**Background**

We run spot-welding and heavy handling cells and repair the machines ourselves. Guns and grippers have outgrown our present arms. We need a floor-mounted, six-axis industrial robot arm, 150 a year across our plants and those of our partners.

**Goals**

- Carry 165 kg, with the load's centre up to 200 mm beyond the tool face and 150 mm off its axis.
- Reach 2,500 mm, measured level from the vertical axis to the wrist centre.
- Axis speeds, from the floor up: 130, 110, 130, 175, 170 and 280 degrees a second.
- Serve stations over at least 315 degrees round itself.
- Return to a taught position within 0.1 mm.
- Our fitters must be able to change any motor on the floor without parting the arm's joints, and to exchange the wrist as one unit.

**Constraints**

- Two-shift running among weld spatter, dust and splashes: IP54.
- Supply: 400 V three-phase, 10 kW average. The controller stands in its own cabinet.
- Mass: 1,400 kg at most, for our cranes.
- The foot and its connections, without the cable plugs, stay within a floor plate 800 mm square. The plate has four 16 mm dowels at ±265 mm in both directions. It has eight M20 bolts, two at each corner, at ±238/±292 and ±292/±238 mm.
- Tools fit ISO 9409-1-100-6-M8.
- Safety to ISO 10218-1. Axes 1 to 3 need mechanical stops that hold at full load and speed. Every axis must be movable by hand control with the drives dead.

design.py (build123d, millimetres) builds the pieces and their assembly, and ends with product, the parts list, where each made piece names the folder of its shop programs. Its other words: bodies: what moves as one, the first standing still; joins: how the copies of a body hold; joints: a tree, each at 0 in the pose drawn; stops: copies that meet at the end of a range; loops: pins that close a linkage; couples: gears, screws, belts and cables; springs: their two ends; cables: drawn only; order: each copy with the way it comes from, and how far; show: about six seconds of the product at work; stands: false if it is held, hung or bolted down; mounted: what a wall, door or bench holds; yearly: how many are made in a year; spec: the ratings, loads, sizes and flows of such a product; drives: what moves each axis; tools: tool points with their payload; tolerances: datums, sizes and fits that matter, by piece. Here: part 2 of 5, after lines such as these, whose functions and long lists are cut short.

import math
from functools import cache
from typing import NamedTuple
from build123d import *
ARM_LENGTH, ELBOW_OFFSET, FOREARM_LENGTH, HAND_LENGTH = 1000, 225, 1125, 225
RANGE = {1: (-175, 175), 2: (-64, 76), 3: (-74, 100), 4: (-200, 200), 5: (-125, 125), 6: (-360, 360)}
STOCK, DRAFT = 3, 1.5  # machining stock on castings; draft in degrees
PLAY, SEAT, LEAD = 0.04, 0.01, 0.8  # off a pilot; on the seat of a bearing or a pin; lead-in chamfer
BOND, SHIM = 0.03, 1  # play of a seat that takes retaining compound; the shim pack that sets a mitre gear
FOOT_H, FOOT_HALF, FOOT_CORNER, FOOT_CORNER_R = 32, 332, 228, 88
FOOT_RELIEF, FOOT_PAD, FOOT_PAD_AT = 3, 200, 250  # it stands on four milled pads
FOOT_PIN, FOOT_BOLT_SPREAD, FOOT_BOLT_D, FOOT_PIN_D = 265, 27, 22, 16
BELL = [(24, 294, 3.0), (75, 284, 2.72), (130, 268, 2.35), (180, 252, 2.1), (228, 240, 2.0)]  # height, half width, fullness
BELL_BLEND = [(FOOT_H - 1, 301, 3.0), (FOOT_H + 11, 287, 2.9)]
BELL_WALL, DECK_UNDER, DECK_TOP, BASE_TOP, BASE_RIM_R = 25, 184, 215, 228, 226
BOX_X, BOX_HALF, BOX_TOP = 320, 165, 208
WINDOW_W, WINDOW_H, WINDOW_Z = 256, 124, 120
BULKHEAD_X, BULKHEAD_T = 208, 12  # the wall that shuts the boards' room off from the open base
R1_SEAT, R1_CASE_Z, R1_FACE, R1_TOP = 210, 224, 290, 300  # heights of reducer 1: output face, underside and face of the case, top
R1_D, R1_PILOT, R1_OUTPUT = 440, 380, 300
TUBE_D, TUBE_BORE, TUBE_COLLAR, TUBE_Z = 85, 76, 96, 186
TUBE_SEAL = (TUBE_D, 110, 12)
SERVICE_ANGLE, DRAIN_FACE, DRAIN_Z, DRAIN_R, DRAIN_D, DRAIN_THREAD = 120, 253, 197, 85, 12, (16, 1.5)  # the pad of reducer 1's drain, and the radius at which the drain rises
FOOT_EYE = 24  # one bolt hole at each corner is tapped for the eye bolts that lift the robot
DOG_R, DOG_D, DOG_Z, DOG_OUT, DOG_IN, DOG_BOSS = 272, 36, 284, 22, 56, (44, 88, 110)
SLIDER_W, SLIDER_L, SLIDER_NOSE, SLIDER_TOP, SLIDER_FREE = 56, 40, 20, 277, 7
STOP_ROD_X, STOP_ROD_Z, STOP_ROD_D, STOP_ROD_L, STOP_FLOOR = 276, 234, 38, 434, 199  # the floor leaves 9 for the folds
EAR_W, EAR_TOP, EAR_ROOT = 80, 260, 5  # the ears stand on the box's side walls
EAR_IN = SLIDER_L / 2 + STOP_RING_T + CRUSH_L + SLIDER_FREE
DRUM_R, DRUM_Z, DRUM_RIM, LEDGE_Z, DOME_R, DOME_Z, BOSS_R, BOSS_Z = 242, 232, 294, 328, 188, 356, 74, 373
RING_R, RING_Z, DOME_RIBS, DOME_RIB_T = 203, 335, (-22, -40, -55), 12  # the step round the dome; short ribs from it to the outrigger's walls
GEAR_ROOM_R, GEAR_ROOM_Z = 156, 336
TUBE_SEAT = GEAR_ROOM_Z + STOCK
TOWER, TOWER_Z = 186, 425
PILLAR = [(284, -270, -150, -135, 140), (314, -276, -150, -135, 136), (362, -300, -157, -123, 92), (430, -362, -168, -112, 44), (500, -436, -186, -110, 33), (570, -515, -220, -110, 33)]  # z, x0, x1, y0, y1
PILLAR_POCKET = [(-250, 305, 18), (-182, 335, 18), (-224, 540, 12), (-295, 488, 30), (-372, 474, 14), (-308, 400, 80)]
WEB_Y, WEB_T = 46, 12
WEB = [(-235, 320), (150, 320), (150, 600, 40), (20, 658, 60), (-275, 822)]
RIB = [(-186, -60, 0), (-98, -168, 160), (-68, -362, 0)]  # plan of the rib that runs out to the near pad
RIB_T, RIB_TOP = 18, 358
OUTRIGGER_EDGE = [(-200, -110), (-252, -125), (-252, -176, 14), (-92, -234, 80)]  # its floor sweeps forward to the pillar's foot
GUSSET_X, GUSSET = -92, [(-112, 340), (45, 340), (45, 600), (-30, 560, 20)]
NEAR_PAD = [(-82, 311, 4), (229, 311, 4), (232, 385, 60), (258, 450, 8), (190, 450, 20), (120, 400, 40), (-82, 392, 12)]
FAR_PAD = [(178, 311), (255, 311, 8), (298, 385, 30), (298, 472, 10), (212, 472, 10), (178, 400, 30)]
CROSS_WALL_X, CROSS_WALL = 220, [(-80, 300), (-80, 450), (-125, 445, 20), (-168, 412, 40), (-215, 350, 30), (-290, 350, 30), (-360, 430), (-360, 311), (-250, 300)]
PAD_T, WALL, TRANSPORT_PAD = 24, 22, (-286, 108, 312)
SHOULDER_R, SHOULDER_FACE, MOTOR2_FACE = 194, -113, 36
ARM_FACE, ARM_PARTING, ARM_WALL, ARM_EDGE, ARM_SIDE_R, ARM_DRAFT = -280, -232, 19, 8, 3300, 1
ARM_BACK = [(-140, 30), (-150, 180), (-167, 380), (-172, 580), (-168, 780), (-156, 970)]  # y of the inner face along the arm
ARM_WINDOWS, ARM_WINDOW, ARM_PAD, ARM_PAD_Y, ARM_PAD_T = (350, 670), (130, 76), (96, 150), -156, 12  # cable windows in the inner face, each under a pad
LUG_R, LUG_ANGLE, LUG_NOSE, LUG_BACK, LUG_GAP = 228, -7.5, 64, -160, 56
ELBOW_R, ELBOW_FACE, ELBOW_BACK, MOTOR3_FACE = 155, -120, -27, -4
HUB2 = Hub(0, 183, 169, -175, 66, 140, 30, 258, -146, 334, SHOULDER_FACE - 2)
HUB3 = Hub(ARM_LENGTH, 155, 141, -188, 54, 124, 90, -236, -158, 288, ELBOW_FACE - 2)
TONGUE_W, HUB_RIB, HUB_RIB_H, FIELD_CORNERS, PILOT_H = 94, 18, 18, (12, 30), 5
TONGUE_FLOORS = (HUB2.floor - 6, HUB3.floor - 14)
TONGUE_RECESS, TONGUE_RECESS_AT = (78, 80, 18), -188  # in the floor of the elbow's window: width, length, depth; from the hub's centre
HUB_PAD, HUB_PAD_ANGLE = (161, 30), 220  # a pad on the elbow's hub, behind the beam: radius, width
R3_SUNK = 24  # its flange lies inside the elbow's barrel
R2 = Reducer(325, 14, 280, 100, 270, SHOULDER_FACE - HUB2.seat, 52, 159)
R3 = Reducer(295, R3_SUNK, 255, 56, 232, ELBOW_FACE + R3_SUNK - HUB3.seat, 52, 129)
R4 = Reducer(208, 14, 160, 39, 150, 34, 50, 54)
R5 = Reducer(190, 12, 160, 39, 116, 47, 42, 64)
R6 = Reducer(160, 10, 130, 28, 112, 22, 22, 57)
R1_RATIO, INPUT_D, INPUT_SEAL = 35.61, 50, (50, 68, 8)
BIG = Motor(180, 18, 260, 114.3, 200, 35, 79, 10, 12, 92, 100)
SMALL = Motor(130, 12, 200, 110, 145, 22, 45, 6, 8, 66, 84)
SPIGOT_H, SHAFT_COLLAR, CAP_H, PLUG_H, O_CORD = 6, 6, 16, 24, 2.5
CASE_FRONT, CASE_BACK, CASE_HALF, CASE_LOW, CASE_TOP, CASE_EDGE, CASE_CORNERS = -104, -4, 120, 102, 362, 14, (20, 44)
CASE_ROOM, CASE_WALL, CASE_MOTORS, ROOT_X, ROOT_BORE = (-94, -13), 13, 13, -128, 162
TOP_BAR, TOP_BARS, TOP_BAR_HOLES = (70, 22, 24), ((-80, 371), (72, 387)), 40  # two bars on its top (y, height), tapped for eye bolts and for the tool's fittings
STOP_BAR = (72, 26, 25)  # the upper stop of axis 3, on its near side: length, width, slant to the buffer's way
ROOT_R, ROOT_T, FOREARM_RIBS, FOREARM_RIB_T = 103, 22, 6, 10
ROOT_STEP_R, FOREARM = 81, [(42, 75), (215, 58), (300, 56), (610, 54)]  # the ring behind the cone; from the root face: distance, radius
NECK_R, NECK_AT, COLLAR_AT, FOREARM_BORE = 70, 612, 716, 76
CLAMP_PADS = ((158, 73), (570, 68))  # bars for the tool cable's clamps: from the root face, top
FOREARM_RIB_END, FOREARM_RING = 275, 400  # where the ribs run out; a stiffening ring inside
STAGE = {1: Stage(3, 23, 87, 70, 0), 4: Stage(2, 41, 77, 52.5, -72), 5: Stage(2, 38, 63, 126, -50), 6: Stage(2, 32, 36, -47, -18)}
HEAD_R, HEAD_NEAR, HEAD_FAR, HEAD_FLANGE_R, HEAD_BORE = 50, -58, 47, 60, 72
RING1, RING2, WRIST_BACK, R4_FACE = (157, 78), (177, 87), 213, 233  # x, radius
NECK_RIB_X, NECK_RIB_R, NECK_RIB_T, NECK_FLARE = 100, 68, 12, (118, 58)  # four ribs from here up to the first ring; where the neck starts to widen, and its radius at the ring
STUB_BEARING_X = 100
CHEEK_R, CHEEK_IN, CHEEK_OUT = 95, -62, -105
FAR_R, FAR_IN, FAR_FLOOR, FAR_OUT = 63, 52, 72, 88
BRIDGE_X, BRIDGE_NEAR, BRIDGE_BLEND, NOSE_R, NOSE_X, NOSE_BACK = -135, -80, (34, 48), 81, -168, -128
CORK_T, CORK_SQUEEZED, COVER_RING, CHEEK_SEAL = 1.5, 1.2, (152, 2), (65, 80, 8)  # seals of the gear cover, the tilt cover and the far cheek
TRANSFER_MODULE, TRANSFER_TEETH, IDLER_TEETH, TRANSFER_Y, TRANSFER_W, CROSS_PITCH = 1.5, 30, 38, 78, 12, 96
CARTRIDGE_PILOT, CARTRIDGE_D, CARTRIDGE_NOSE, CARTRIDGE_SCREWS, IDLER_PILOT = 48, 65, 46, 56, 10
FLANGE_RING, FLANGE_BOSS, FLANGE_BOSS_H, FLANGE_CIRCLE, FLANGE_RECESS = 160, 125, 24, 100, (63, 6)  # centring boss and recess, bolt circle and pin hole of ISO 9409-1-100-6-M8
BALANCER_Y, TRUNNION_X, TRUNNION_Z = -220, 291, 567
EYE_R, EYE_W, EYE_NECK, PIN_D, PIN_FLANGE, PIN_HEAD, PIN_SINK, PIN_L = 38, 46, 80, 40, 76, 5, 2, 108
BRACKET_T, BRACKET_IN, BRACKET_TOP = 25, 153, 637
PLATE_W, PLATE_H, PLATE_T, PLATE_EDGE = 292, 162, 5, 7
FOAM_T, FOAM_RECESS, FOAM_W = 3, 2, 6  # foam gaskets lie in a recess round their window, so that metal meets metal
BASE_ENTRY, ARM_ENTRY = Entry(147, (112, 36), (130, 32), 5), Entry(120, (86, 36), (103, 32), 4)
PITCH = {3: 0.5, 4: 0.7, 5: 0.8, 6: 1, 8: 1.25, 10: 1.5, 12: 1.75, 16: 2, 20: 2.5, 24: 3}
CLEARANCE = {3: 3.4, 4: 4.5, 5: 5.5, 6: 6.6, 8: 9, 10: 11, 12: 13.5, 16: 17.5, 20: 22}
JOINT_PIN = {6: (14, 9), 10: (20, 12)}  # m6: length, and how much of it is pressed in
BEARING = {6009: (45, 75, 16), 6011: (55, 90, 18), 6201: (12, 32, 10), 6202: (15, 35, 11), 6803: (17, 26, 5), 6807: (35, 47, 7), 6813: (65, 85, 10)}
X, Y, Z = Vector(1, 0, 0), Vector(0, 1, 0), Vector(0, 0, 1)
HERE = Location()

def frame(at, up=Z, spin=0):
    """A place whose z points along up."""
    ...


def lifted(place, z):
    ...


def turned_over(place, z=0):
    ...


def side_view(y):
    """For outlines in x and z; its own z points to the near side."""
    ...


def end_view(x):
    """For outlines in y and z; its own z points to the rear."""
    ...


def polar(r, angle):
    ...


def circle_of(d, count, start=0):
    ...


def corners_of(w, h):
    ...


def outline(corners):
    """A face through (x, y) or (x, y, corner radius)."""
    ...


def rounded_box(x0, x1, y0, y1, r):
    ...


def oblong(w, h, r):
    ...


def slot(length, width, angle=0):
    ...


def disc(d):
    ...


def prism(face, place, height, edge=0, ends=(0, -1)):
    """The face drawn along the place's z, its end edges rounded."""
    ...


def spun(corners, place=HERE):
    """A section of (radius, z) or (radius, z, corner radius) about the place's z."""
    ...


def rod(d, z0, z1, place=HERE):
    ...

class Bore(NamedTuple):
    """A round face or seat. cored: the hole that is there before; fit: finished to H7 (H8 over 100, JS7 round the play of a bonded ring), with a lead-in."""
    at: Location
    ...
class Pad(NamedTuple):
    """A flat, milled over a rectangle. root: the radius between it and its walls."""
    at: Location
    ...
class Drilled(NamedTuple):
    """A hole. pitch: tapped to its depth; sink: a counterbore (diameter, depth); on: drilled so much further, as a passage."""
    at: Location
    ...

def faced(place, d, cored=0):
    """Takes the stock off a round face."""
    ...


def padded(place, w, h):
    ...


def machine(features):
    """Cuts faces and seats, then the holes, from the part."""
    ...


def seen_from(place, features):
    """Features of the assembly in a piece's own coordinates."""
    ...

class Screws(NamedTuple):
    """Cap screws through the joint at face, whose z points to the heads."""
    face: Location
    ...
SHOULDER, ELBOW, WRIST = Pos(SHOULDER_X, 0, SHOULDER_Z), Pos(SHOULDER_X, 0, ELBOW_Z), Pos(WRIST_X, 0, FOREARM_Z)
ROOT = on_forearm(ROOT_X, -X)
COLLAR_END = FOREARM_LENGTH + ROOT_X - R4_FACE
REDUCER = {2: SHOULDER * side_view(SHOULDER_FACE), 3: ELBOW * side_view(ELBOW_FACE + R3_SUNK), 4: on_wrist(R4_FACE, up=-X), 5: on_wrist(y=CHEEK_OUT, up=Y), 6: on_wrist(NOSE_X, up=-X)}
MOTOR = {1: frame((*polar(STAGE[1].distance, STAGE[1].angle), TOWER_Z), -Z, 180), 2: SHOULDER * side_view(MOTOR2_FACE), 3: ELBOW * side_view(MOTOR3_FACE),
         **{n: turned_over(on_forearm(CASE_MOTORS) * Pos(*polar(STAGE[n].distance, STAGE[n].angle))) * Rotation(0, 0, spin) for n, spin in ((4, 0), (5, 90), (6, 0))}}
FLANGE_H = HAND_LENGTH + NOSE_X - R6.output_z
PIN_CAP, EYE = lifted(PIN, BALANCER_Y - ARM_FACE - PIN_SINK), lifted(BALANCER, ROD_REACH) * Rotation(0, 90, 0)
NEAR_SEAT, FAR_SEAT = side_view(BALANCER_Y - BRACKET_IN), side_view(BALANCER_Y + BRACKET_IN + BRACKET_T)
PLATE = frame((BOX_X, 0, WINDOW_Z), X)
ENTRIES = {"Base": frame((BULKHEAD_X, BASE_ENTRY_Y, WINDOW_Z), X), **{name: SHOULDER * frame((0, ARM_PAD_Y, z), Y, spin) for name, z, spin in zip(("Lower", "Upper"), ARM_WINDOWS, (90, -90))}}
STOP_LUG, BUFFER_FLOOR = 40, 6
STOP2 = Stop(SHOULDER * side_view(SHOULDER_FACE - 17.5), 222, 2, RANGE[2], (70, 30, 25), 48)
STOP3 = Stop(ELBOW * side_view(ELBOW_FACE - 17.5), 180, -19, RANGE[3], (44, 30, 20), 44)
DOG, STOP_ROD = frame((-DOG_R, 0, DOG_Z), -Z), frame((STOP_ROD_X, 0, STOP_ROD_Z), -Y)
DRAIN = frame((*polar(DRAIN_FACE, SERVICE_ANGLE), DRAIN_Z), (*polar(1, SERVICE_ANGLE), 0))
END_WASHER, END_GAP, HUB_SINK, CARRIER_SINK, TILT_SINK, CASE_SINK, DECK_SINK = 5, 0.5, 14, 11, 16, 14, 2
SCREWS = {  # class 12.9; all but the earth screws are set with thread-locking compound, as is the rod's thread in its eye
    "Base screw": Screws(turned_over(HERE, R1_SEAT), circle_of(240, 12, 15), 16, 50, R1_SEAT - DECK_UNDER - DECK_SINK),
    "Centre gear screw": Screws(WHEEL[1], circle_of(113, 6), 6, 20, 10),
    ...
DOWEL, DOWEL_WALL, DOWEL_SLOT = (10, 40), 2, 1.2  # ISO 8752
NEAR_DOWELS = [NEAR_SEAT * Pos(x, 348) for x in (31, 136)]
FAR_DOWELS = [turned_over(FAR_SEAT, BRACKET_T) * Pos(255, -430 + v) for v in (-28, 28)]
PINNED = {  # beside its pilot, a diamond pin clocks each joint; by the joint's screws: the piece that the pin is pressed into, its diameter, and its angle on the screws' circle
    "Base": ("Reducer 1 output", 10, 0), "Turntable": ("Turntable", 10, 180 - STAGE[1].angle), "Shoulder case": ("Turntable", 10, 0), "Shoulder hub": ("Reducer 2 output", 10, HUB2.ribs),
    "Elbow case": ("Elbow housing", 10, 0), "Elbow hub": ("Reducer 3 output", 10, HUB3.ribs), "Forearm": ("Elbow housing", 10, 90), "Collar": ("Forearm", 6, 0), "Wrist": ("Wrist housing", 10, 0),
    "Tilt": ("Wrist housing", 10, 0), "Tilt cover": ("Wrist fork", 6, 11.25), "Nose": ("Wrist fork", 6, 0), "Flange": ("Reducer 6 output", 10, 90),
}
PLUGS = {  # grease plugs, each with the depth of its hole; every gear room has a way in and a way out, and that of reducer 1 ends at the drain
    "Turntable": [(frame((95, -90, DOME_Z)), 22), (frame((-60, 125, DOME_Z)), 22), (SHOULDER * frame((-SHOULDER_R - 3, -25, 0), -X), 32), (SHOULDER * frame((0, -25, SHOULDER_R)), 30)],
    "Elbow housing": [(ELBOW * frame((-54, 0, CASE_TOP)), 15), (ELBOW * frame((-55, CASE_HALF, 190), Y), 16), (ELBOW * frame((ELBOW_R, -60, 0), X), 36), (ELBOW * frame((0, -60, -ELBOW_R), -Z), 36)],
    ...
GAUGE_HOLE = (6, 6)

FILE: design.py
ZERO = {  # across each joint, two reamed holes that a two-pin gauge enters when the axis stands at zero: the axis, their angle about it, and piece, radius and height of each
    1: (HERE, SERVICE_ANGLE, [("Base", DRAIN_FACE, DRAIN_Z + 19), ("Turntable", DRUM_R, DRUM_Z + 20)]),
    2: (REDUCER[2], 180, [("Turntable", SHOULDER_R, -14), ("Lower arm", HUB2.r, 16)]),
    3: (REDUCER[3], 180, [("Elbow housing", ELBOW_R, -12), ("Lower arm", HUB3.r, R3_SUNK + 16)]),
    4: (REDUCER[4], 90, [("Forearm", R4.flange_d / 2, -16), ("Wrist housing", RING2[1], 36)]),
    5: (REDUCER[5], 105, [("Wrist fork", CHEEK_R, 31), ("Wrist housing", HEAD_FLANGE_R, 59)]),
    6: (REDUCER[6], 90, [("Wrist fork", NOSE_R, -18), ("Tool flange", FLANGE_RING / 2, R6.output_z + 5)]),
}


def tapped(*names):
    return [hole for name in names for hole in SCREWS[name].tapped()]


def pin_place(name):
    """Its x points away from the joint's axis."""
    screws = SCREWS[name + " screw"]
    return screws.face * Rotation(0, 0, PINNED[name][2]) * Pos(math.hypot(*screws.spots[0]), 0)


def pin_holes(*names):
    """In the piece that slides onto the pins."""
    return [Drilled(turned_over(pin_place(name)), d, JOINT_PIN[d][0] - JOINT_PIN[d][1] + 1, reamed=True) for name in names for d in [PINNED[name][1]]]


def small_holes(piece):
    """The seats of a piece's dowel pins, its grease holes and its gauge holes."""
    return [*[Drilled(pin_place(name), d, JOINT_PIN[d][1], reamed=True) for name, (host, d, _) in PINNED.items() if host == piece],
            *[Drilled(p, 10, depth, 1, on=FLANGE_H - depth if piece == "Tool flange" else 0) for p, depth in PLUGS.get(piece, [])],
            *[Drilled(axis * Rotation(0, 0, angle) * frame((r, 0, z), X), *GAUGE_HOLE, reamed=True) for axis, angle, pair in ZERO.values() for host, r, z in pair if host == piece]]


def motor_seat(n, motor, cored):
    """The spigot's bore, with the room of an O-ring at its mouth."""
    face = turned_over(MOTOR[n])
    return [Bore(face, motor.spigot + 2.7 * O_CORD, 0.8 * O_CORD, cored), Bore(lifted(face, -0.8 * O_CORD), motor.spigot, SPIGOT_H, cored, True), *tapped(f"Motor {n} screw")]


def input_seal(n):
    return turned_over(MOTOR[n], 0.8 * O_CORD + SPIGOT_H)


# ================================================================ base
def cushion(z, half, fullness):
    """A section between a circle and a square."""
    point = lambda c: half * math.copysign(abs(c) ** (2 / fullness), c)
    return Face(Wire([Edge.make_spline([(point(c), point(s), z) for c, s in circle_of(2, 16)], periodic=True)]))


def foot_outline():
    with BuildSketch() as foot:
        with BuildLine():
            ends = [Vector(FOOT_CORNER, FOOT_CORNER) + Vector(*polar(FOOT_CORNER_R, a)) for a in (8, 82)]
            for quarter in range(4):
                a, b, nose, c, mid = (p.rotate(Axis.Z, 90 * quarter) for p in (*ends, Vector(FOOT_CORNER, FOOT_CORNER) + Vector(*polar(FOOT_CORNER_R, 45)), ends[0].rotate(Axis.Z, 90), Y * FOOT_HALF))
                ThreePointArc(a, nose, b)
                TangentArc(b, c, tangent=Vector(*polar(1, 172 + 90 * quarter)))
        make_face()
    return foot.face()


@cache
def base_skin():
    with BuildPart() as skin:
        extrude(Pos(0, 0, FOOT_RELIEF) * foot_outline(), FOOT_H - FOOT_RELIEF, taper=2)
        fillet(skin.edges().group_by(Axis.Z)[-1], 5)
        for place in FOOT_PADS:
            extrude(Pos(0, 0, FOOT_RELIEF) * (foot_outline() & place * oblong(FOOT_PAD - 20, FOOT_PAD - 20, 0)), FOOT_RELIEF + STOCK, dir=-Z, taper=2)
        loft([cushion(*row) for row in BELL])
        loft([cushion(*row) for row in BELL_BLEND])
        extrude(Pos(0, 0, 20) * rounded_box(150, BOX_X + STOCK + 3, -BOX_HALF - 3, BOX_HALF + 3, 8), BOX_TOP - 20, taper=1)
        for way in (1, -1):  # ears of the axis 1 stop
            extrude(Pos(STOP_ROD_X, way * ((BOX_HALF + EAR_IN) / 2 - 2.5), BOX_TOP - 2) * oblong(EAR_W, BOX_HALF - EAR_IN + 4, 5), EAR_TOP - BOX_TOP + 2, taper=DRAFT)
        extrude(Rotation(0, 0, SERVICE_ANGLE) * Pos(DRAIN_FACE - 10, 0, DRAIN_Z - 40) * oblong(21.4, 44, 4), BASE_TOP - DRAIN_Z + 38, taper=1)  # pad of the drain
        add(spun([(0, DECK_TOP), (BASE_RIM_R - 2, DECK_TOP, 4), (BASE_RIM_R, BASE_TOP + 1), (0, BASE_TOP + 1)]), mode=Mode.SUBTRACT)
    return skin.part


@cache
def base_room():
    with BuildPart() as room:
        loft([cushion(z, half - BELL_WALL, n) for z, half, n in [(-30, BELL[0][1] + 6, BELL[0][2]), *BELL[:3], (DECK_UNDER, *BELL[3][1:])]])
        add(rod(TUBE_SEAL[1] - 12, DECK_UNDER - 5, BASE_TOP))
        add(prism(oblong(WINDOW_W + 2 * BULKHEAD_T, WINDOW_H + 2 * BULKHEAD_T, 16), frame((BULKHEAD_X - BULKHEAD_T, 0, WINDOW_Z), X), 140), mode=Mode.SUBTRACT)
        add(prism(oblong(*BASE_ENTRY.cut, 3), lifted(ENTRIES["Base"], 5), -BULKHEAD_T - 15))
        add(prism(oblong(WINDOW_W, WINDOW_H, 10), frame((BULKHEAD_X, 0, WINDOW_Z), X), BOX_X - BULKHEAD_X + 28))
    return room.part


FOOT_CORNERS = corners_of(2, 2)
FOOT_PADS = [Pos(sx * FOOT_PAD_AT, sy * FOOT_PAD_AT) for sx, sy in FOOT_CORNERS]
BASE_CUTS = [
    *[padded(turned_over(place), FOOT_PAD, FOOT_PAD) for place in FOOT_PADS],
    Bore(Pos(0, 0, DECK_TOP), R1_OUTPUT, DECK_TOP - R1_SEAT, TUBE_SEAL[1] - 12, True),
    Bore(Pos(0, 0, R1_SEAT), TUBE_SEAL[1], TUBE_SEAL[2], TUBE_SEAL[1] - 12, True),
    Pad(lifted(PLATE, 8) * Pos(0, 7), 2 * BOX_HALF + 30, PLATE_H + 20, 8), Pad(PLATE, WINDOW_W + 2 * FOAM_W, WINDOW_H + 2 * FOAM_W, FOAM_RECESS),
    Pad(Pos(STOP_ROD_X, 0, BOX_TOP + 4), SLIDER_W + 6, 2 * EAR_IN - 20, BOX_TOP + 4 - STOP_FLOOR, EAR_ROOT),
    *[Pad(Pos(STOP_ROD_X, way * (EAR_IN - 16), EAR_TOP + 1), EAR_W + 26, 32, EAR_TOP + 1 - STOP_FLOOR, EAR_ROOT) for way in (1, -1)],
    Drilled(lifted(STOP_ROD, BOX_HALF), STOP_ROD_D, 2 * BOX_HALF + 2),
    Drilled(DRAIN, DRAIN_THREAD[0], 14, DRAIN_THREAD[1], on=DRAIN_FACE - DRAIN_R - 14), Drilled(Pos(*polar(DRAIN_R, SERVICE_ANGLE), R1_SEAT), DRAIN_D, R1_SEAT - DRAIN_Z), *pin_holes("Base"), *small_holes("Base"),
    *SCREWS["Base screw"].cleared(DECK_SINK), *tapped("Plate screw"), *[hole for name in ("Base entry", "Box earth", "Bar earth") for hole in SCREWS[name + " screw"].tapped(BULKHEAD_T + 3)],
    *[hole for sx, sy in FOOT_CORNERS for bolt, pin, eye in [[Pos(sx * (FOOT_PIN + k * FOOT_BOLT_SPREAD), sy * (FOOT_PIN - k * FOOT_BOLT_SPREAD), FOOT_H) for k in (-1, 0, 1)]]
      for hole in (Drilled(bolt, FOOT_BOLT_D, FOOT_H + 2), Drilled(pin, FOOT_PIN_D, FOOT_H + 2, reamed=True), Drilled(eye, FOOT_EYE, FOOT_H + 7, PITCH[FOOT_EYE]))],
]


def make_base():
    with BuildPart() as base:
        add(base_skin())
        add(base_room(), mode=Mode.SUBTRACT)
        machine(BASE_CUTS)
    return base.part


# ================================================================ turntable
def strip(path, width):
    """The plan of a wall that curves through these points."""
    left, right = ([(x + way * width / 2, y + way * width / 4, r and r + way * width / 2) for x, y, r in path] for way in (1, -1))
    return outline(left + right[::-1])


def reducer_room(reducer, place, wall_z, r, pilot_l):
    """The cored room round a reducer, out to radius r, and the way in for its input gear."""
    pilot = reducer.body_d / 2 - STOCK
    return spun([(0, 10), (pilot, 10), (pilot, -pilot_l), (r, -pilot_l - 16, 12), (r, wall_z, 12), (INPUT_SEAL[1] / 2 - 4, wall_z), (INPUT_SEAL[1] / 2 - 4, wall_z - 50), (0, wall_z - 50)], place)


def reducer_seat(n, reducer, depth):
    return [Bore(REDUCER[n], reducer.body_d, depth, reducer.body_d - 2 * STOCK, True),
            *motor_seat(n, BIG, INPUT_SEAL[1] - 8), Bore(input_seal(n), INPUT_SEAL[1], INPUT_SEAL[2], INPUT_SEAL[1] - 8, True)]


PINION1_ROOM = 86
EYE_SEAT = SHOULDER * Pos(-17, -121, 259)  # the level top of the upper stop ear takes the eye bolt that lifts the turntable
TRANSPORT_PADS = [frame((TRANSPORT_PAD[0], way * TRANSPORT_PAD[1], TRANSPORT_PAD[2]), -X) for way in (-1, 1)]  # for the transport bracket


@cache
def turntable_casting():
    near_y, far_y = BALANCER_Y - BRACKET_IN, BALANCER_Y + BRACKET_IN
    with BuildPart() as body:
        add(spun([(0, DRUM_Z), (DRUM_R - 2, DRUM_Z, 3), (DRUM_R + 2, DRUM_RIM, 10), (DRUM_R - 14, DRUM_RIM + 4, 6), (DRUM_R - 21, LEDGE_Z, 5), (RING_R + 1, LEDGE_Z), (RING_R, RING_Z, 3), (DOME_R + 1, RING_Z), (DOME_R - 10, DOME_Z, 18),
                  (BOSS_R + 2, DOME_Z, 5), (BOSS_R, BOSS_Z, 6), (0, BOSS_Z)]))
        loft([Pos(0, 0, z) * rounded_box(*box, 16) for z, *box in PILLAR])
        add([prism(outline(PILLAR_POCKET), side_view(y), 200) for y in (8, 230)], mode=Mode.SUBTRACT)
        add(spun([(0, STOCK), (HUB2.r, STOCK), (HUB2.r + 1, -1), (SHOULDER_R, -1, 5), (SHOULDER_R, SHOULDER_FACE - MOTOR2_FACE + 1, 10), (116, SHOULDER_FACE - MOTOR2_FACE + 1), (114, SHOULDER_FACE - MOTOR2_FACE - STOCK), (0, SHOULDER_FACE - MOTOR2_FACE - STOCK)], REDUCER[2]))
        add(prism(oblong(74, 84, 6), SHOULDER * frame((-SHOULDER_R + 12, -25, 0), -X), 15, 2, [-1]))  # pad of the grease plug
        add(prism(rounded_box(-TOWER / 2, TOWER / 2, -TOWER / 2 - 6, TOWER / 2, 16), Pos(*polar(STAGE[1].distance, STAGE[1].angle), DRUM_RIM - 8), TOWER_Z + STOCK - DRUM_RIM + 8))
        add(prism(outline(WEB), side_view(80), 100) & prism(outline([(-280, 6), (-170, 6, 40), (-60, WEB_Y, 40), (160, WEB_Y), (160, WEB_Y + WEB_T + 2), (-66, WEB_Y + WEB_T + 2, 40), (-170, 32, 40), (-280, 32)]), Pos(0, 0, LEDGE_Z - 4), 500))
        add(prism(outline(GUSSET), end_view(GUSSET_X), 14, 4))
        add(prism(strip(RIB, RIB_T), Pos(0, 0, DRUM_RIM + 6), RIB_TOP - DRUM_RIM - 6, 4, [-1]))
        add(prism(outline([*OUTRIGGER_EDGE, (-72, near_y + 8), (CROSS_WALL_X + 5, near_y + 8), (CROSS_WALL_X + 5, -60), (100, -100)]), Pos(0, 0, DRUM_RIM + 3), WALL))  # floor of the outrigger
        for angle in DOME_RIBS:
            add(prism(outline([(DOME_R - 30, LEDGE_Z - 14), (DRUM_R + 4, LEDGE_Z - 14), (DRUM_R + 4, LEDGE_Z + 6, 10), (DOME_R - 10, DOME_Z - 4), (DOME_R - 30, DOME_Z - 4)]), Rotation(0, 0, angle) * side_view(DOME_RIB_T / 2), DOME_RIB_T))
        add(prism(outline(NEAR_PAD), side_view(near_y + PAD_T), PAD_T + STOCK))
        add(prism(outline(FAR_PAD), side_view(far_y - 2), PAD_T))
        add(prism(rounded_box(215, 295, 391, 469, 8), side_view(far_y + STOCK), 10))
        add(prism(outline(CROSS_WALL), end_view(CROSS_WALL_X - 4), WALL))
        add([prism(oblong(36, 30, 8), lifted(p, -22), 22, 3, [-1]) for p in TRANSPORT_PADS])
        out, half, r = DOG_BOSS
        add(prism(outline([(out, 0, r), (0, half, 6), (-out, 0, r), (0, -half, 6)]), Pos(-DOG_R, 0, DOG_Z), DOG_IN + 44))  # the swelling round the stop's dog
        add(rod(DOG_D - 2 * STOCK, STOCK - DOG_IN, 1, DOG), mode=Mode.SUBTRACT)  # the dog's seat is cored
        add([STOP2.ear(way, SHOULDER_R) & rod(2000, 0, EYE_SEAT.position.Z) for way in (-1, 1)])
        add(reducer_room(R2, REDUCER[2], SHOULDER_FACE - MOTOR2_FACE + 32, SHOULDER_R - 24, 36), mode=Mode.SUBTRACT)
        add(spun([(0, DRUM_Z - 1), (BASE_RIM_R, DRUM_Z - 1), (BASE_RIM_R - 2, R1_FACE - STOCK), (R1_PILOT / 2 - STOCK, R1_FACE - STOCK), (R1_PILOT / 2 - STOCK, R1_TOP + 2), (GEAR_ROOM_R, R1_TOP + 4, 6), (GEAR_ROOM_R - 6, GEAR_ROOM_Z, 10),
                  (TUBE_D / 2 - STOCK, GEAR_ROOM_Z), (TUBE_D / 2 - STOCK, BOSS_Z + 10), (0, BOSS_Z + 10)]), mode=Mode.SUBTRACT)
        add(rod(PINION1_ROOM, -5, TOWER_Z - R1_TOP + 1, MOTOR[1]), mode=Mode.SUBTRACT)
        add(prism(oblong(TOWER - 2 * WALL, TOWER - 2 * WALL, 36), lifted(MOTOR[1], 32), 68, 8), mode=Mode.SUBTRACT)  # grease room in the motor's tower
    return body.part


TURNTABLE_CUTS = [
    Bore(frame((0, 0, R1_FACE - STOCK - 1), -Z), R1_D + 4, STOCK + 1, R1_PILOT - 2 * STOCK), Bore(frame((0, 0, R1_FACE), -Z), R1_PILOT, R1_TOP - R1_FACE, R1_PILOT - 2 * STOCK, True),
    faced(turned_over(HERE, TUBE_SEAT), TUBE_COLLAR + 1, TUBE_D - 2 * STOCK), Bore(turned_over(HERE, TUBE_SEAT), TUBE_D, BOSS_Z - TUBE_SEAT + 1, TUBE_D - 2 * STOCK, True),
    Pad(lifted(turned_over(MOTOR[1]), STOCK + 1) * Pos(0, -2), TOWER + 22, TOWER + 6), *motor_seat(1, BIG, PINION1_ROOM),
    faced(REDUCER[2], 2 * HUB2.r + 8, R2.body_d - 2 * STOCK), *reducer_seat(2, R2, 46), faced(turned_over(MOTOR[2]), 240, INPUT_SEAL[1] - 8),
    padded(NEAR_SEAT * Pos(88, 380), 360, 160), padded(turned_over(FAR_SEAT, BRACKET_T) * Pos(255, -430), 92, 90),
    *tapped("Turntable screw", "Shoulder case screw"), *[hole for name in ("Shoulder", "Motor") for hole in SCREWS[name + " clip screw"].tapped(WEB_T + 5)],
    *SCREWS["Near bracket screw"].tapped(PAD_T + 5), *SCREWS["Far bracket screw"].tapped(PAD_T + 7),
    *[Drilled(p, DOWEL[0], PAD_T + 4, reamed=True) for p in NEAR_DOWELS + FAR_DOWELS],
    *[Drilled(p, 10, 16, PITCH[10]) for p in TRANSPORT_PADS],
    Bore(DOG, DOG_D, DOG_IN, DOG_D - 2 * STOCK, True), Drilled(EYE_SEAT, 16, 28, PITCH[16]), *small_holes("Turntable"),
]


def make_turntable():
    with BuildPart() as turntable:
        add(turntable_casting())
        machine(TURNTABLE_CUTS)
    return turntable.part


# ================================================================ lower arm, about axis 2
def arm_outline(inset):
    """The beam seen from the side: two arcs that run tangent to the hubs, cut off inside them."""
    r2, r3 = (ARM_SIDE_R + hub.r - 4 for hub in (HUB2, HUB3))
    z = (r2 ** 2 - r3 ** 2 + ARM_LENGTH ** 2) / (2 * ARM_LENGTH)
    half = lambda at: math.sqrt(r2 ** 2 - z ** 2) - math.sqrt((ARM_SIDE_R + inset) ** 2 - (at - z) ** 2)
    stations = (10, z, ARM_LENGTH - 5)
    with BuildSketch() as beam:
        with BuildLine():
            for way in (1, -1):
                ThreePointArc(*[(way * half(at), at) for at in stations])
            for at in stations[::2]:
                Line((-half(at), at), (half(at), at))
        make_face()
    return beam.face()


def drafted(face, near, far):
    """From the arm's parting to both sides."""
    with BuildPart() as part:
        extrude(face, ARM_PARTING - near, dir=Z, taper=ARM_DRAFT)
        extrude(face, far - ARM_PARTING, dir=-Z, taper=ARM_DRAFT)
    return part.solid().moved(side_view(ARM_PARTING))


def arm_beam(inset, edge):
    with BuildPart() as beam:
        add(drafted(arm_outline(inset), ARM_FACE + inset, ARM_BACK[0][0] + 10))
        with BuildSketch(Plane.YZ):
            with BuildLine():
                back = Spline(*[(y - inset, z) for y, z in [(ARM_BACK[0][0] + 2, 0), *ARM_BACK[1:-1], (ARM_BACK[-1][0] + 3, ARM_LENGTH)]])
                Polyline(back @ 1, (0, ARM_LENGTH), (0, 0), back @ 0)
            make_face()
        extrude(amount=300, both=True, mode=Mode.SUBTRACT)
        long_edges = beam.edges().filter_by(lambda e: e.length > 900).sort_by(Axis.Y)
        fillet(long_edges[-2:], edge + 4)
        fillet(beam.edges().filter_by(lambda e: e.length > 900).sort_by(Axis.Y)[:2], edge)
    return beam.part


def lug_outline():
    x, z = polar(LUG_R, LUG_ANGLE)
    return outline([(100, z - LUG_NOSE), (x + LUG_NOSE, z - LUG_NOSE, LUG_NOSE - 1), (x + LUG_NOSE, z + 0.42 * LUG_NOSE + 14, LUG_NOSE), (178, 118, 70), (135, 200), (100, 200)])


def hub_place(hub, y):
    return side_view(y) * Pos(0, hub.z)


def hub_pocket(hub, grow=0):
    """The round pocket with its window toward the beam."""
    with BuildSketch() as pocket:
        Circle(hub.pocket_r + grow)
        with Locations((0, hub.tongue / 2)):
            RectangleRounded(TONGUE_W + 2 * grow, abs(hub.tongue) + 2 * grow, 30 + grow)
        fillet([v for v in pocket.vertices() if abs(abs(v.X) - TONGUE_W / 2 - grow) < 0.01 and abs(math.hypot(v.X, v.Y) - hub.pocket_r - grow) < 0.01], 55 - grow)
    return pocket.face()


@cache
def lower_arm_skin():
    with BuildPart() as skin:
        add(arm_beam(0, ARM_EDGE + 4))
        for hub in (HUB2, HUB3):
            near, far = ARM_PARTING - ARM_FACE, hub.end + STOCK - ARM_PARTING
            add(spun([(0, near), (hub.r - 1, near, ARM_EDGE - 3), (hub.r, 0), (hub.r - 2, -far), (0, -far)], hub_place(hub, ARM_PARTING)))
        with BuildPart() as lug:
            add(drafted(lug_outline(), ARM_FACE, LUG_BACK))
            fillet([e for k in (0, -1) for e in lug.edges().group_by(Axis.Y)[k]], 4)
        for stop, hub in ((STOP2, HUB2), (STOP3, HUB3)):
            side = STOP_LUG / 2 + (stop.axis.position.Y - ARM_PARTING) * math.tan(math.radians(ARM_DRAFT))
            lug = Pos(0, 0, hub.z) * drafted(Rotation(0, 0, stop.lug) * rounded_box(hub.r - 10, stop.r + stop.buffer[0] / 2 + 5, -side, side, 4), ARM_PARTING - 6, hub.end - 0.5)  # stop lug
            add(lug & spun([(0, 0), (stop.r + 40, 0), (stop.r + 40, STOP_LUG), (hub.r - 6, hub.end - ARM_PARTING - 4), (0, hub.end - ARM_PARTING - 4)], hub_place(hub, hub.end)) if hub is HUB3 else lug)
        add(Pos(0, 0, HUB3.z) * drafted(Rotation(0, 0, HUB_PAD_ANGLE) * rounded_box(HUB3.r - 15, HUB_PAD[0], -HUB_PAD[1] / 2, HUB_PAD[1] / 2, 4), ARM_PARTING - 6, HUB3.end - 1))
        for z in ARM_WINDOWS:
            extrude(side_view(ARM_PAD_Y - 24) * Pos(0, z) * oblong(*ARM_PAD, 10), 24 + STOCK, dir=Y, taper=DRAFT)
    return skin.part

@cache
def lower_arm_rooms():
    """The beam's hollow, the two pockets, the two skirts and the lug's gap."""
    with BuildPart() as room:
        add(arm_beam(ARM_WALL, 8))
        for hub in (HUB2, HUB3):
            add(prism(hub_pocket(hub, 11), hub_place(hub, 0), 300), mode=Mode.SUBTRACT)
        for hub, floor in zip((HUB2, HUB3), TONGUE_FLOORS):
            way = math.copysign(1, hub.tongue)
            with BuildPart():
                add(prism(hub_pocket(hub), hub_place(hub, hub.floor - HUB_RIB_H), hub.floor - HUB_RIB_H - ARM_FACE + 6))
                add(prism(hub_pocket(hub) & Pos(0, hub.tongue) * oblong(1.5 * TONGUE_W, 2 * (abs(hub.tongue) - hub.field_r + 45), 20), hub_place(hub, floor), HUB_RIB_H))
                with BuildSketch(hub_place(hub, hub.floor)) as fields:
                    Circle(hub.field_r)
                    Circle(hub.boss_r, mode=Mode.SUBTRACT)
                    with PolarLocations(hub.pocket_r / 2, 3, hub.ribs):
                        Rectangle(hub.pocket_r, HUB_RIB + 2, mode=Mode.SUBTRACT)
                    for r, corner in zip((hub.boss_r, hub.field_r), FIELD_CORNERS):
                        fillet([v for v in fields.vertices() if abs(math.hypot(v.X, v.Y) - r) < 0.01 and any(abs(v.X * s - v.Y * c) < HUB_RIB and v.X * c + v.Y * s > 0 for c, s in circle_of(2, 3, hub.ribs))], corner)
                extrude(amount=HUB_RIB_H + 1, taper=-6)
                add(spun([(0, 10), (hub.boss_r - 17, 10, 3), (hub.boss_r - 13, 25), (0, 25)], hub_place(hub, hub.floor)))
            add(prism(slot(66, 34, 90), frame((-TONGUE_W / 2 - 16, ARM_PARTING - 4, hub.z + hub.tongue - way * 52), X), TONGUE_W + 32))
            add(prism(slot(54, 34), frame((0, ARM_PARTING - 4, hub.z + hub.tongue - way * 20), Z * way), 40))
        add(prism(oblong(*TONGUE_RECESS[:2], 20), hub_place(HUB3, TONGUE_FLOORS[1] + TONGUE_RECESS[2]) * Pos(0, TONGUE_RECESS_AT), TONGUE_RECESS[2] + 1, 6, [0]))
        for z in ARM_WINDOWS:
            add(prism(slot(*ARM_WINDOW, 90), side_view(ARM_PAD_Y - ARM_PAD_T) * Pos(0, z), 45))
            add(prism(oblong(*ARM_ENTRY.cut[::-1], 3), side_view(ARM_PAD_Y + 16) * Pos(0, z), 35))
    skirts = [spun([(0, -PILOT_H), (hub.skirt_d / 2, -PILOT_H, 3), (hub.skirt_d / 2 + 1, -45), (0, -45)], hub_place(hub, hub.seat)) for hub in (HUB2, HUB3)]
    gap = prism(rounded_box(HUB2.r + 3, 330, -130, 130, 10), side_view(BALANCER_Y + LUG_GAP / 2) * Rotation(0, 0, LUG_ANGLE), LUG_GAP) - rod(2 * HUB2.r + 4, -200, 400, side_view(0))
    return [room.part, *skirts, gap]


LOWER_ARM_CUTS = [
    *[cut for hub, reducer in ((HUB2, R2), (HUB3, R3)) for cut in (
        faced(turned_over(hub_place(hub, hub.end)), 2 * hub.r + 1, hub.skirt_d), Bore(turned_over(hub_place(hub, hub.seat + PILOT_H)), reducer.output_d, PILOT_H, 0, True))],
    *[padded(frame((0, ARM_PAD_Y, z), Y), ARM_PAD[0] + 8, ARM_PAD[1] + 8) for z in ARM_WINDOWS],
    *seen_from(SHOULDER, [*tapped("Lower entry screw", "Upper entry screw", "Arm earth screw"), Bore(lifted(PIN_CAP, PIN_SINK), PIN_FLANGE + 1, PIN_SINK), Bore(PIN_CAP, PIN_D, PIN_L + 2, 0, True), *tapped("Pin screw"),
                          *[hole for name in ("Shoulder hub", "Shoulder inner", "Elbow hub", "Elbow inner") for hole in SCREWS[name + " screw"].cleared(HUB_SINK)],
                          *tapped(*[name for name in SCREWS if "buffer" in name]), *pin_holes("Shoulder hub", "Elbow hub"), *small_holes("Lower arm"),
                          Drilled(ELBOW * side_view(HUB3.floor + 15) * Rotation(0, 0, 40) * frame((HUB3.r, 0, 0), X), 12, 20, PITCH[12])]),  # for the eye bolt that lifts the arm
]


@cache
def lower_arm_casting():
    with BuildPart() as body:
        add(lower_arm_skin())
        for room in lower_arm_rooms():
            add(room, mode=Mode.SUBTRACT)
    return body.part


def make_lower_arm():
    with BuildPart() as arm:
        add(lower_arm_casting())
        machine(LOWER_ARM_CUTS)
    return arm.part


# ================================================================ elbow housing with the wrist gearcase, about axis 3
PINION_WAY = 92  # cored way of the wrist pinions


@cache
def elbow_casting():
    motors, seat = {n: ELBOW.inverse() * MOTOR[n] for n in (3, 4, 5, 6)}, ELBOW.inverse() * REDUCER[3]
    with BuildPart() as body:
        add(prism(outline([(way * CASE_HALF, z, r) for z, r, ways in zip((CASE_LOW, CASE_TOP), CASE_CORNERS, ((-1, 1), (1, -1))) for way in ways]), end_view(CASE_FRONT), CASE_BACK - CASE_FRONT, CASE_EDGE, [0]))
        add(spun([(0, STOCK), (ELBOW_R, STOCK), (ELBOW_R, ELBOW_FACE - ELBOW_BACK, 10), (0, ELBOW_FACE - ELBOW_BACK)], side_view(ELBOW_FACE)))
        add(prism(oblong(BIG.side + 4, BIG.side + 4, 14), lifted(motors[3], -STOCK), MOTOR3_FACE - ELBOW_BACK + 12))
        add(spun([(0, -STOCK), (ROOT_R + 1, -STOCK), (ROOT_R + 2, 20, 4), (ROOT_R + 6, 25), (0, 25)], ELBOW.inverse() * turned_over(ROOT)))
        add(prism(disc(124), lifted(motors[4], 12), CASE_MOTORS - CASE_FRONT - 14, 8, [-1]))  # room for the largest pinion
        for n in (4, 5, 6):
            add(prism(oblong(SMALL.side + 2, SMALL.side + 2, 12), lifted(motors[n], -STOCK), CASE_MOTORS - CASE_BACK + STOCK + 4))
        a, b = STOP3.buffer[0] / 2, STOP3.buffer[1] / 2
        add(Solid.extrude(rounded_box(-a, STOP_BAR[1] - a, 4 - b, b + 8, 3), Vector(0, 0, STOP_BAR[0]).rotate(Axis.Y, -STOP_BAR[2])).moved(ELBOW.inverse() * STOP3.struck(1)))
        for y, z in TOP_BARS:
            add(prism(oblong(*TOP_BAR[:2], 5), Pos((CASE_FRONT + CASE_BACK) / 2, y, z - TOP_BAR[2]), TOP_BAR[2], 2, [-1]))
        add(ELBOW.inverse() * STOP3.ear(-1, ELBOW_R))
        add(reducer_room(R3, seat, ELBOW_FACE + R3_SUNK - MOTOR3_FACE + 31, R3.body_d / 2 + 4, 24), mode=Mode.SUBTRACT)
        add(rod(R3.flange_d + 1 - 2 * STOCK, STOCK, R3_SUNK + 10, seat), mode=Mode.SUBTRACT)
        side, top, ledge, sump = CASE_HALF - CASE_WALL, CASE_TOP - CASE_WALL + 2, ELBOW_OFFSET - 76, CASE_LOW + 16  # the gear room
        add(prism(outline([(-side, top, 34), (-side, ledge + 24, 14), (-side + 30, ledge, 20), (-34, ledge, 20), (-12, sump, 20), (side, sump, 14), (side, top, 34)]), end_view(CASE_ROOM[0]), CASE_ROOM[1] - CASE_ROOM[0], 4), mode=Mode.SUBTRACT)
        add(rod(ROOT_BORE - 2 * STOCK, ROOT_X - 10, CASE_ROOM[0] + 5, frame((0, 0, ELBOW_OFFSET), X)), mode=Mode.SUBTRACT)
        for n, depth in ((4, CASE_MOTORS - CASE_ROOM[0]), (5, 84), (6, 62)):
            add(rod(PINION_WAY, -10, depth, motors[n]), mode=Mode.SUBTRACT)
    return body.part


ELBOW_CUTS = seen_from(ELBOW, [
    faced(lifted(REDUCER[3], R3_SUNK), 2 * ELBOW_R + 4, R3.flange_d - 5), Bore(lifted(REDUCER[3], R3_SUNK), R3.flange_d + 1, R3_SUNK, R3.body_d - 2 * STOCK), *reducer_seat(3, R3, 34), padded(turned_over(MOTOR[3]), BIG.side + 10, BIG.side + 10),
    faced(ROOT, 2 * ROOT_R + 8, ROOT_BORE - 2 * STOCK), Bore(ROOT, ROOT_BORE, CASE_ROOM[0] - ROOT_X + 1, ROOT_BORE - 2 * STOCK, True),
    *[cut for n in (4, 5, 6) for cut in (padded(turned_over(MOTOR[n]), SMALL.side + 5, SMALL.side + 5), *motor_seat(n, SMALL, PINION_WAY))],
    *tapped("Elbow case screw", "Forearm screw", "Elbow clip screw"), *small_holes("Elbow housing"),
    *[Drilled(ELBOW * Pos((CASE_FRONT + CASE_BACK + way * TOP_BAR_HOLES) / 2, y, z), 10, 13, PITCH[10]) for y, z in TOP_BARS for way in (1, -1)]])


def make_elbow_housing():
    with BuildPart() as housing:
        add(elbow_casting())
        machine(ELBOW_CUTS)
    return housing.part


# ================================================================ forearm, along z from its root face
ROOT_PILOT_H, ROOT_PILOT_D, ROOT_BEARING_Z = 8, ROOT_BORE - PLAY, -22
SHAFT_SEAL, MIDDLE_SEAL, INNER_SEAL, SEAL_SUNK = (60, 80, 8), (35, 47, 7), (19, 26, 4), 4  # on the three drive shafts
NECK_WALL = (670, 688)  # with its seal it keeps reducer 4's grease out of the tube


@cache
def forearm_skin():
    collar_r, end = R4.flange_d / 2, COLLAR_END + STOCK
    with BuildPart() as body:
        add(spun([(0, ROOT_BEARING_Z - STOCK), (56, ROOT_BEARING_Z - STOCK), (58, -ROOT_PILOT_H, 3), (ROOT_BORE / 2 + STOCK, -ROOT_PILOT_H), (ROOT_BORE / 2 + STOCK, -STOCK), (ROOT_R, -STOCK), (ROOT_R, ROOT_T, 2),
                  (ROOT_STEP_R, ROOT_T, 2), (ROOT_STEP_R, FOREARM[0][0] - 2, 3), (FOREARM[0][1], FOREARM[0][0], 3), *[(r, z, 300) for z, r in FOREARM[1:-1]], (FOREARM[-1][1], FOREARM[-1][0], 5), (NECK_R, NECK_AT, 4), (NECK_R, COLLAR_AT - 2, 10), (collar_r, COLLAR_AT, 6), (collar_r, end), (0, end)]))
        for k in range(FOREARM_RIBS):
            add(prism(outline([(40, ROOT_T - 2), (ROOT_R - 4, ROOT_T - 2), (ROOT_R - 4, ROOT_T + 6), (50, FOREARM_RIB_END), (40, FOREARM_RIB_END)]), Rotation(0, 0, 30 + 60 * k) * side_view(FOREARM_RIB_T / 2), FOREARM_RIB_T, 3))
        for z, top in CLAMP_PADS:
            extrude(frame((0, -40, z), -Y) * oblong(50, 16, 5), top - 40, dir=-Y, taper=2)
    return body.part


def forearm_room():
    bore, end = FOREARM_BORE / 2, COLLAR_END + STOCK + 10
    return spun([(0, -40), (bore - 1, -40), (bore - 1, 24), (FOREARM[0][1] - 16, 44, 20), (bore + 2, FOREARM[1][0], 200), (bore, FOREARM[2][0], 200), (bore, FOREARM_RING - 20, 10), (bore - 5, FOREARM_RING - 8, 6), (bore - 5, FOREARM_RING + 8, 6),
                 (bore, FOREARM_RING + 20, 10), (bore, NECK_AT + 6, 20), (NECK_R - 15, NECK_AT + 26, 20), (NECK_R - 15, NECK_WALL[0] - 8, 6), (bore - 1, NECK_WALL[0]), (bore - 1, NECK_WALL[1]), (NECK_R - 15, NECK_WALL[1], 4),
                 (NECK_R - 15, COLLAR_END - R4.body_l + 1, 4), (R4.body_d / 2 - STOCK, COLLAR_END - R4.body_l + 2), (R4.body_d / 2 - STOCK, end), (0, end)])


class Spigot(NamedTuple):
    """The shoulder round a pilot of diameter d, cleared out to reach."""
    at: Location
    d: float
    depth: float
    reach: float

    def tool(self):
        r = self.d / 2
        return spun([(r - LEAD, 0), (self.reach / 2, 0), (self.reach / 2, -self.depth), (r, -self.depth), (r, -LEAD)], self.at)


ROOT_BEARING = frame((0, 0, ROOT_BEARING_Z), -Z)
SEAL_SEATS = [lifted(ROOT_BEARING, -BEARING[6011][2]), Pos(0, 0, NECK_WALL[1])]
FOREARM_CUTS = [
    faced(ROOT_BEARING, 120, FOREARM_BORE - 2), Spigot(frame((0, 0, -ROOT_PILOT_H), -Z), ROOT_PILOT_D, ROOT_PILOT_H, 2 * ROOT_R + 4),
    Bore(ROOT_BEARING, BEARING[6011][1] + BOND, BEARING[6011][2], FOREARM_BORE - 2, True), Bore(SEAL_SEATS[0], SHAFT_SEAL[1], SHAFT_SEAL[2] + SEAL_SUNK, FOREARM_BORE - 2, True),
    faced(Pos(0, 0, COLLAR_END), R4.flange_d + 4, R4.body_d - 2 * STOCK), Bore(Pos(0, 0, COLLAR_END), R4.body_d, R4.body_l + 1, 2 * NECK_R - 30, True), Bore(SEAL_SEATS[1], SHAFT_SEAL[1], SHAFT_SEAL[2] + SEAL_SUNK, FOREARM_BORE - 2, True),
    *[Drilled(turned_over(p), CLEARANCE[10], ROOT_T + 1.5) for p in Screws(HERE, *SCREWS["Forearm screw"][1:]).places(0)], *seen_from(ROOT, [*tapped("Collar screw"), *pin_holes("Forearm"), *small_holes("Forearm")]),
    *[Drilled(frame((x, -top, z), -Y), 6, 10, PITCH[6]) for z, top in CLAMP_PADS for x in (-15, 15)],
]


def make_forearm():
    with BuildPart() as forearm:
        add(forearm_skin())
        add(forearm_room(), mode=Mode.SUBTRACT)
        machine(FOREARM_CUTS)
    return forearm.part


# ================================================================ wrist housing and tilting fork, about the wrist centre
NECK_CORED, ROLL_ROOM, MITRE_ROOM = 71, 56, (44, 18, 12)
BIG_MITRE_ROOM, HEAD_BORE_L = (74, 38), 36  # round the large gears' teeth: diameter, and how far it runs


@cache
def wrist_casting():
    with BuildPart() as body:
        add(spun([(0, 0), (HEAD_R - 1, 0), (HEAD_R - 1, NECK_FLARE[0], 60), (NECK_FLARE[1], RING1[0] + 4, 5), (RING1[1] - 9, RING1[0] + 4), (RING1[1] - 8, RING1[0]), (RING1[1], RING1[0], 2), (RING1[1], RING2[0], 2), (RING2[1] - 3, RING2[0], 2), (RING2[1] - 3, RING2[0] + 8),
                  (RING2[1] - LEAD, RING2[0] + 8), (RING2[1] + STOCK, RING2[0] + 8 + LEAD + STOCK, 2), (RING2[1] + STOCK, WRIST_BACK + STOCK), (0, WRIST_BACK + STOCK)], end_view(0)))
        rib = outline([(HEAD_R - 6, NECK_RIB_X - 10), (NECK_RIB_R, RING1[0] + 6), (HEAD_R - 6, RING1[0] + 6)])
        add([prism(rib, end_view(0) * Rotation(0, 0, 45 + 90 * k) * side_view(NECK_RIB_T / 2), NECK_RIB_T) for k in range(4)])
        add(spun([(0, -HEAD_FAR - STOCK), (HEAD_R - 8, -HEAD_FAR - STOCK), (HEAD_R, -HEAD_FAR + 6, 6), (HEAD_R, 26, 8), (HEAD_FLANGE_R, 34, 4), (HEAD_FLANGE_R, STOCK - HEAD_NEAR), (0, STOCK - HEAD_NEAR)], side_view(0)))
        add(spun([(0, 70), (HEAD_BORE / 2 - 2, 70), (HEAD_BORE / 2 - 2, -34, 8), (CARTRIDGE_PILOT / 2 - STOCK, -34), (CARTRIDGE_PILOT / 2 - STOCK, -60), (0, -60)], side_view(0)), mode=Mode.SUBTRACT)
        d, length = BIG_MITRE_ROOM
        add(spun([(0, 8), (HEAD_BORE / 2 - 6, 8), (d / 2, 22, 6), (d / 2, length), (NECK_CORED / 2, length + 4), (NECK_CORED / 2, WRIST_BACK + 10), (0, WRIST_BACK + 10)], end_view(0)), mode=Mode.SUBTRACT)
    return body.part


WRIST_SEAT = R4_FACE - R4.output_z
HEAD_PILOT = Bore(frame((0, HEAD_FAR, 0), Y), CARTRIDGE_PILOT, HEAD_FAR - 28, CARTRIDGE_PILOT - 2 * STOCK, True)
WRIST_CUTS = [
    faced(end_view(WRIST_BACK), 2 * RING2[1] + 10, NECK_CORED), Spigot(end_view(WRIST_BACK), 2 * RING2[1], WRIST_BACK - RING2[0] - 7, 2 * RING2[1] + 10),  # the axis 5 set-ups hold it by this
    Bore(end_view(WRIST_BACK), R4.output_d, WRIST_BACK - WRIST_SEAT, NECK_CORED, True), Bore(end_view(WRIST_SEAT), BEARING[6009][1] + BOND, WRIST_SEAT - STUB_BEARING_X, NECK_CORED, True),
    faced(side_view(HEAD_NEAR), 2 * HEAD_FLANGE_R + 4, HEAD_BORE - 4), Bore(side_view(HEAD_NEAR), HEAD_BORE, HEAD_BORE_L, HEAD_BORE - 4, True),
    faced(frame((0, HEAD_FAR, 0), Y), 2 * HEAD_R, CARTRIDGE_PILOT - 2 * STOCK), HEAD_PILOT,
    *seen_from(WRIST, [*tapped("Wrist screw", "Tilt screw"), *SCREWS["Cartridge 1 screw"].tapped(16), *small_holes("Wrist housing")]),
]


def make_wrist_housing():
    with BuildPart() as housing:
        add(wrist_casting())
        machine(WRIST_CUTS)
    return housing.part


def gear_room():
    """The plan of the transfer gears' room in the far cheek and its cover."""
    half = [(46, 46, 40), (-10, 46, 60), (-CROSS_PITCH / 2, 54, 40), (-CROSS_PITCH - 34, 33, 28)]
    return outline([*half, *[(x, -z, r) for x, z, r in half[::-1]]])


@cache
def fork_casting():
    with BuildPart() as bridge:
        add(prism(rounded_box(BRIDGE_X, -30, -FAR_R, FAR_R, 6), side_view(FAR_IN), FAR_IN - CHEEK_IN))
        near, far = BRIDGE_BLEND
        for way in (1, -1):  # its rear is hollowed to lie round the wrist's neck at full tilt
            hollow = outline([(CHEEK_IN, way * (HEAD_R + 2), near), (FAR_IN, way * (HEAD_R + 2), far), (FAR_IN, -way * 150), (CHEEK_IN, -way * 150)])
            add(prism(hollow, Rotation(0, -way * RANGE[5][1], 0) * end_view(-100), 300), mode=Mode.SUBTRACT)
        add(spun([(0, -FAR_IN), (HEAD_R + 5, -FAR_IN), (HEAD_R + 5, 20), (HEAD_FLANGE_R + 5, 30), (R5.body_d / 2 + 1, 48, 8), (R5.body_d / 2 + 1, -CHEEK_IN), (0, -CHEEK_IN)], side_view(0)), mode=Mode.SUBTRACT)
    with BuildPart() as body:
        add(prism(outline([(FAR_R, -FAR_R, FAR_R - 1), (FAR_R, FAR_R, FAR_R - 1), (BRIDGE_X, FAR_R, 6), (BRIDGE_X, -FAR_R, 6)]), side_view(FAR_OUT + STOCK), FAR_OUT + STOCK - FAR_IN))
        add(bridge.part)
        add(prism(outline([(BRIDGE_X, CHEEK_IN), (BRIDGE_X, BRIDGE_NEAR, 6), (-98, BRIDGE_NEAR - 4, 30), (-78, CHEEK_OUT + 4), (-40, CHEEK_OUT + 4), (-40, CHEEK_IN)]), Pos(0, 0, -FAR_R), 2 * FAR_R))
        add(prism(disc(2 * CHEEK_R), side_view(CHEEK_IN), CHEEK_IN - CHEEK_OUT + STOCK, 5, [0]))
        add(prism(disc(2 * NOSE_R), end_view(NOSE_X - STOCK), NOSE_BACK - NOSE_X + STOCK, 4, [-1]))
        add(prism(disc(CARTRIDGE_D + 12), frame((-CROSS_PITCH, 34, 0), Y), FAR_IN - 32, 4, [0]))
        add(rod(R5.body_d - 2 * STOCK, -CHEEK_IN, 120, side_view(0)), mode=Mode.SUBTRACT)
        add(rod(CHEEK_SEAL[1] - 2 * STOCK, -FAR_IN + 1, -FAR_OUT, side_view(0)), mode=Mode.SUBTRACT)
        add(prism(gear_room(), side_view(FAR_OUT + 10), FAR_OUT + 10 - FAR_FLOOR), mode=Mode.SUBTRACT)
        add(spun([(0, -5), (R6.body_d / 2 - STOCK, -5), (R6.body_d / 2 - STOCK, R6.body_l - 2), (ROLL_ROOM / 2, R6.body_l - 2), (ROLL_ROOM / 2, -CROSS_PITCH - NOSE_X - 2, 6), (0, -CROSS_PITCH - NOSE_X - 2)], end_view(NOSE_X)), mode=Mode.SUBTRACT)
    return body.part
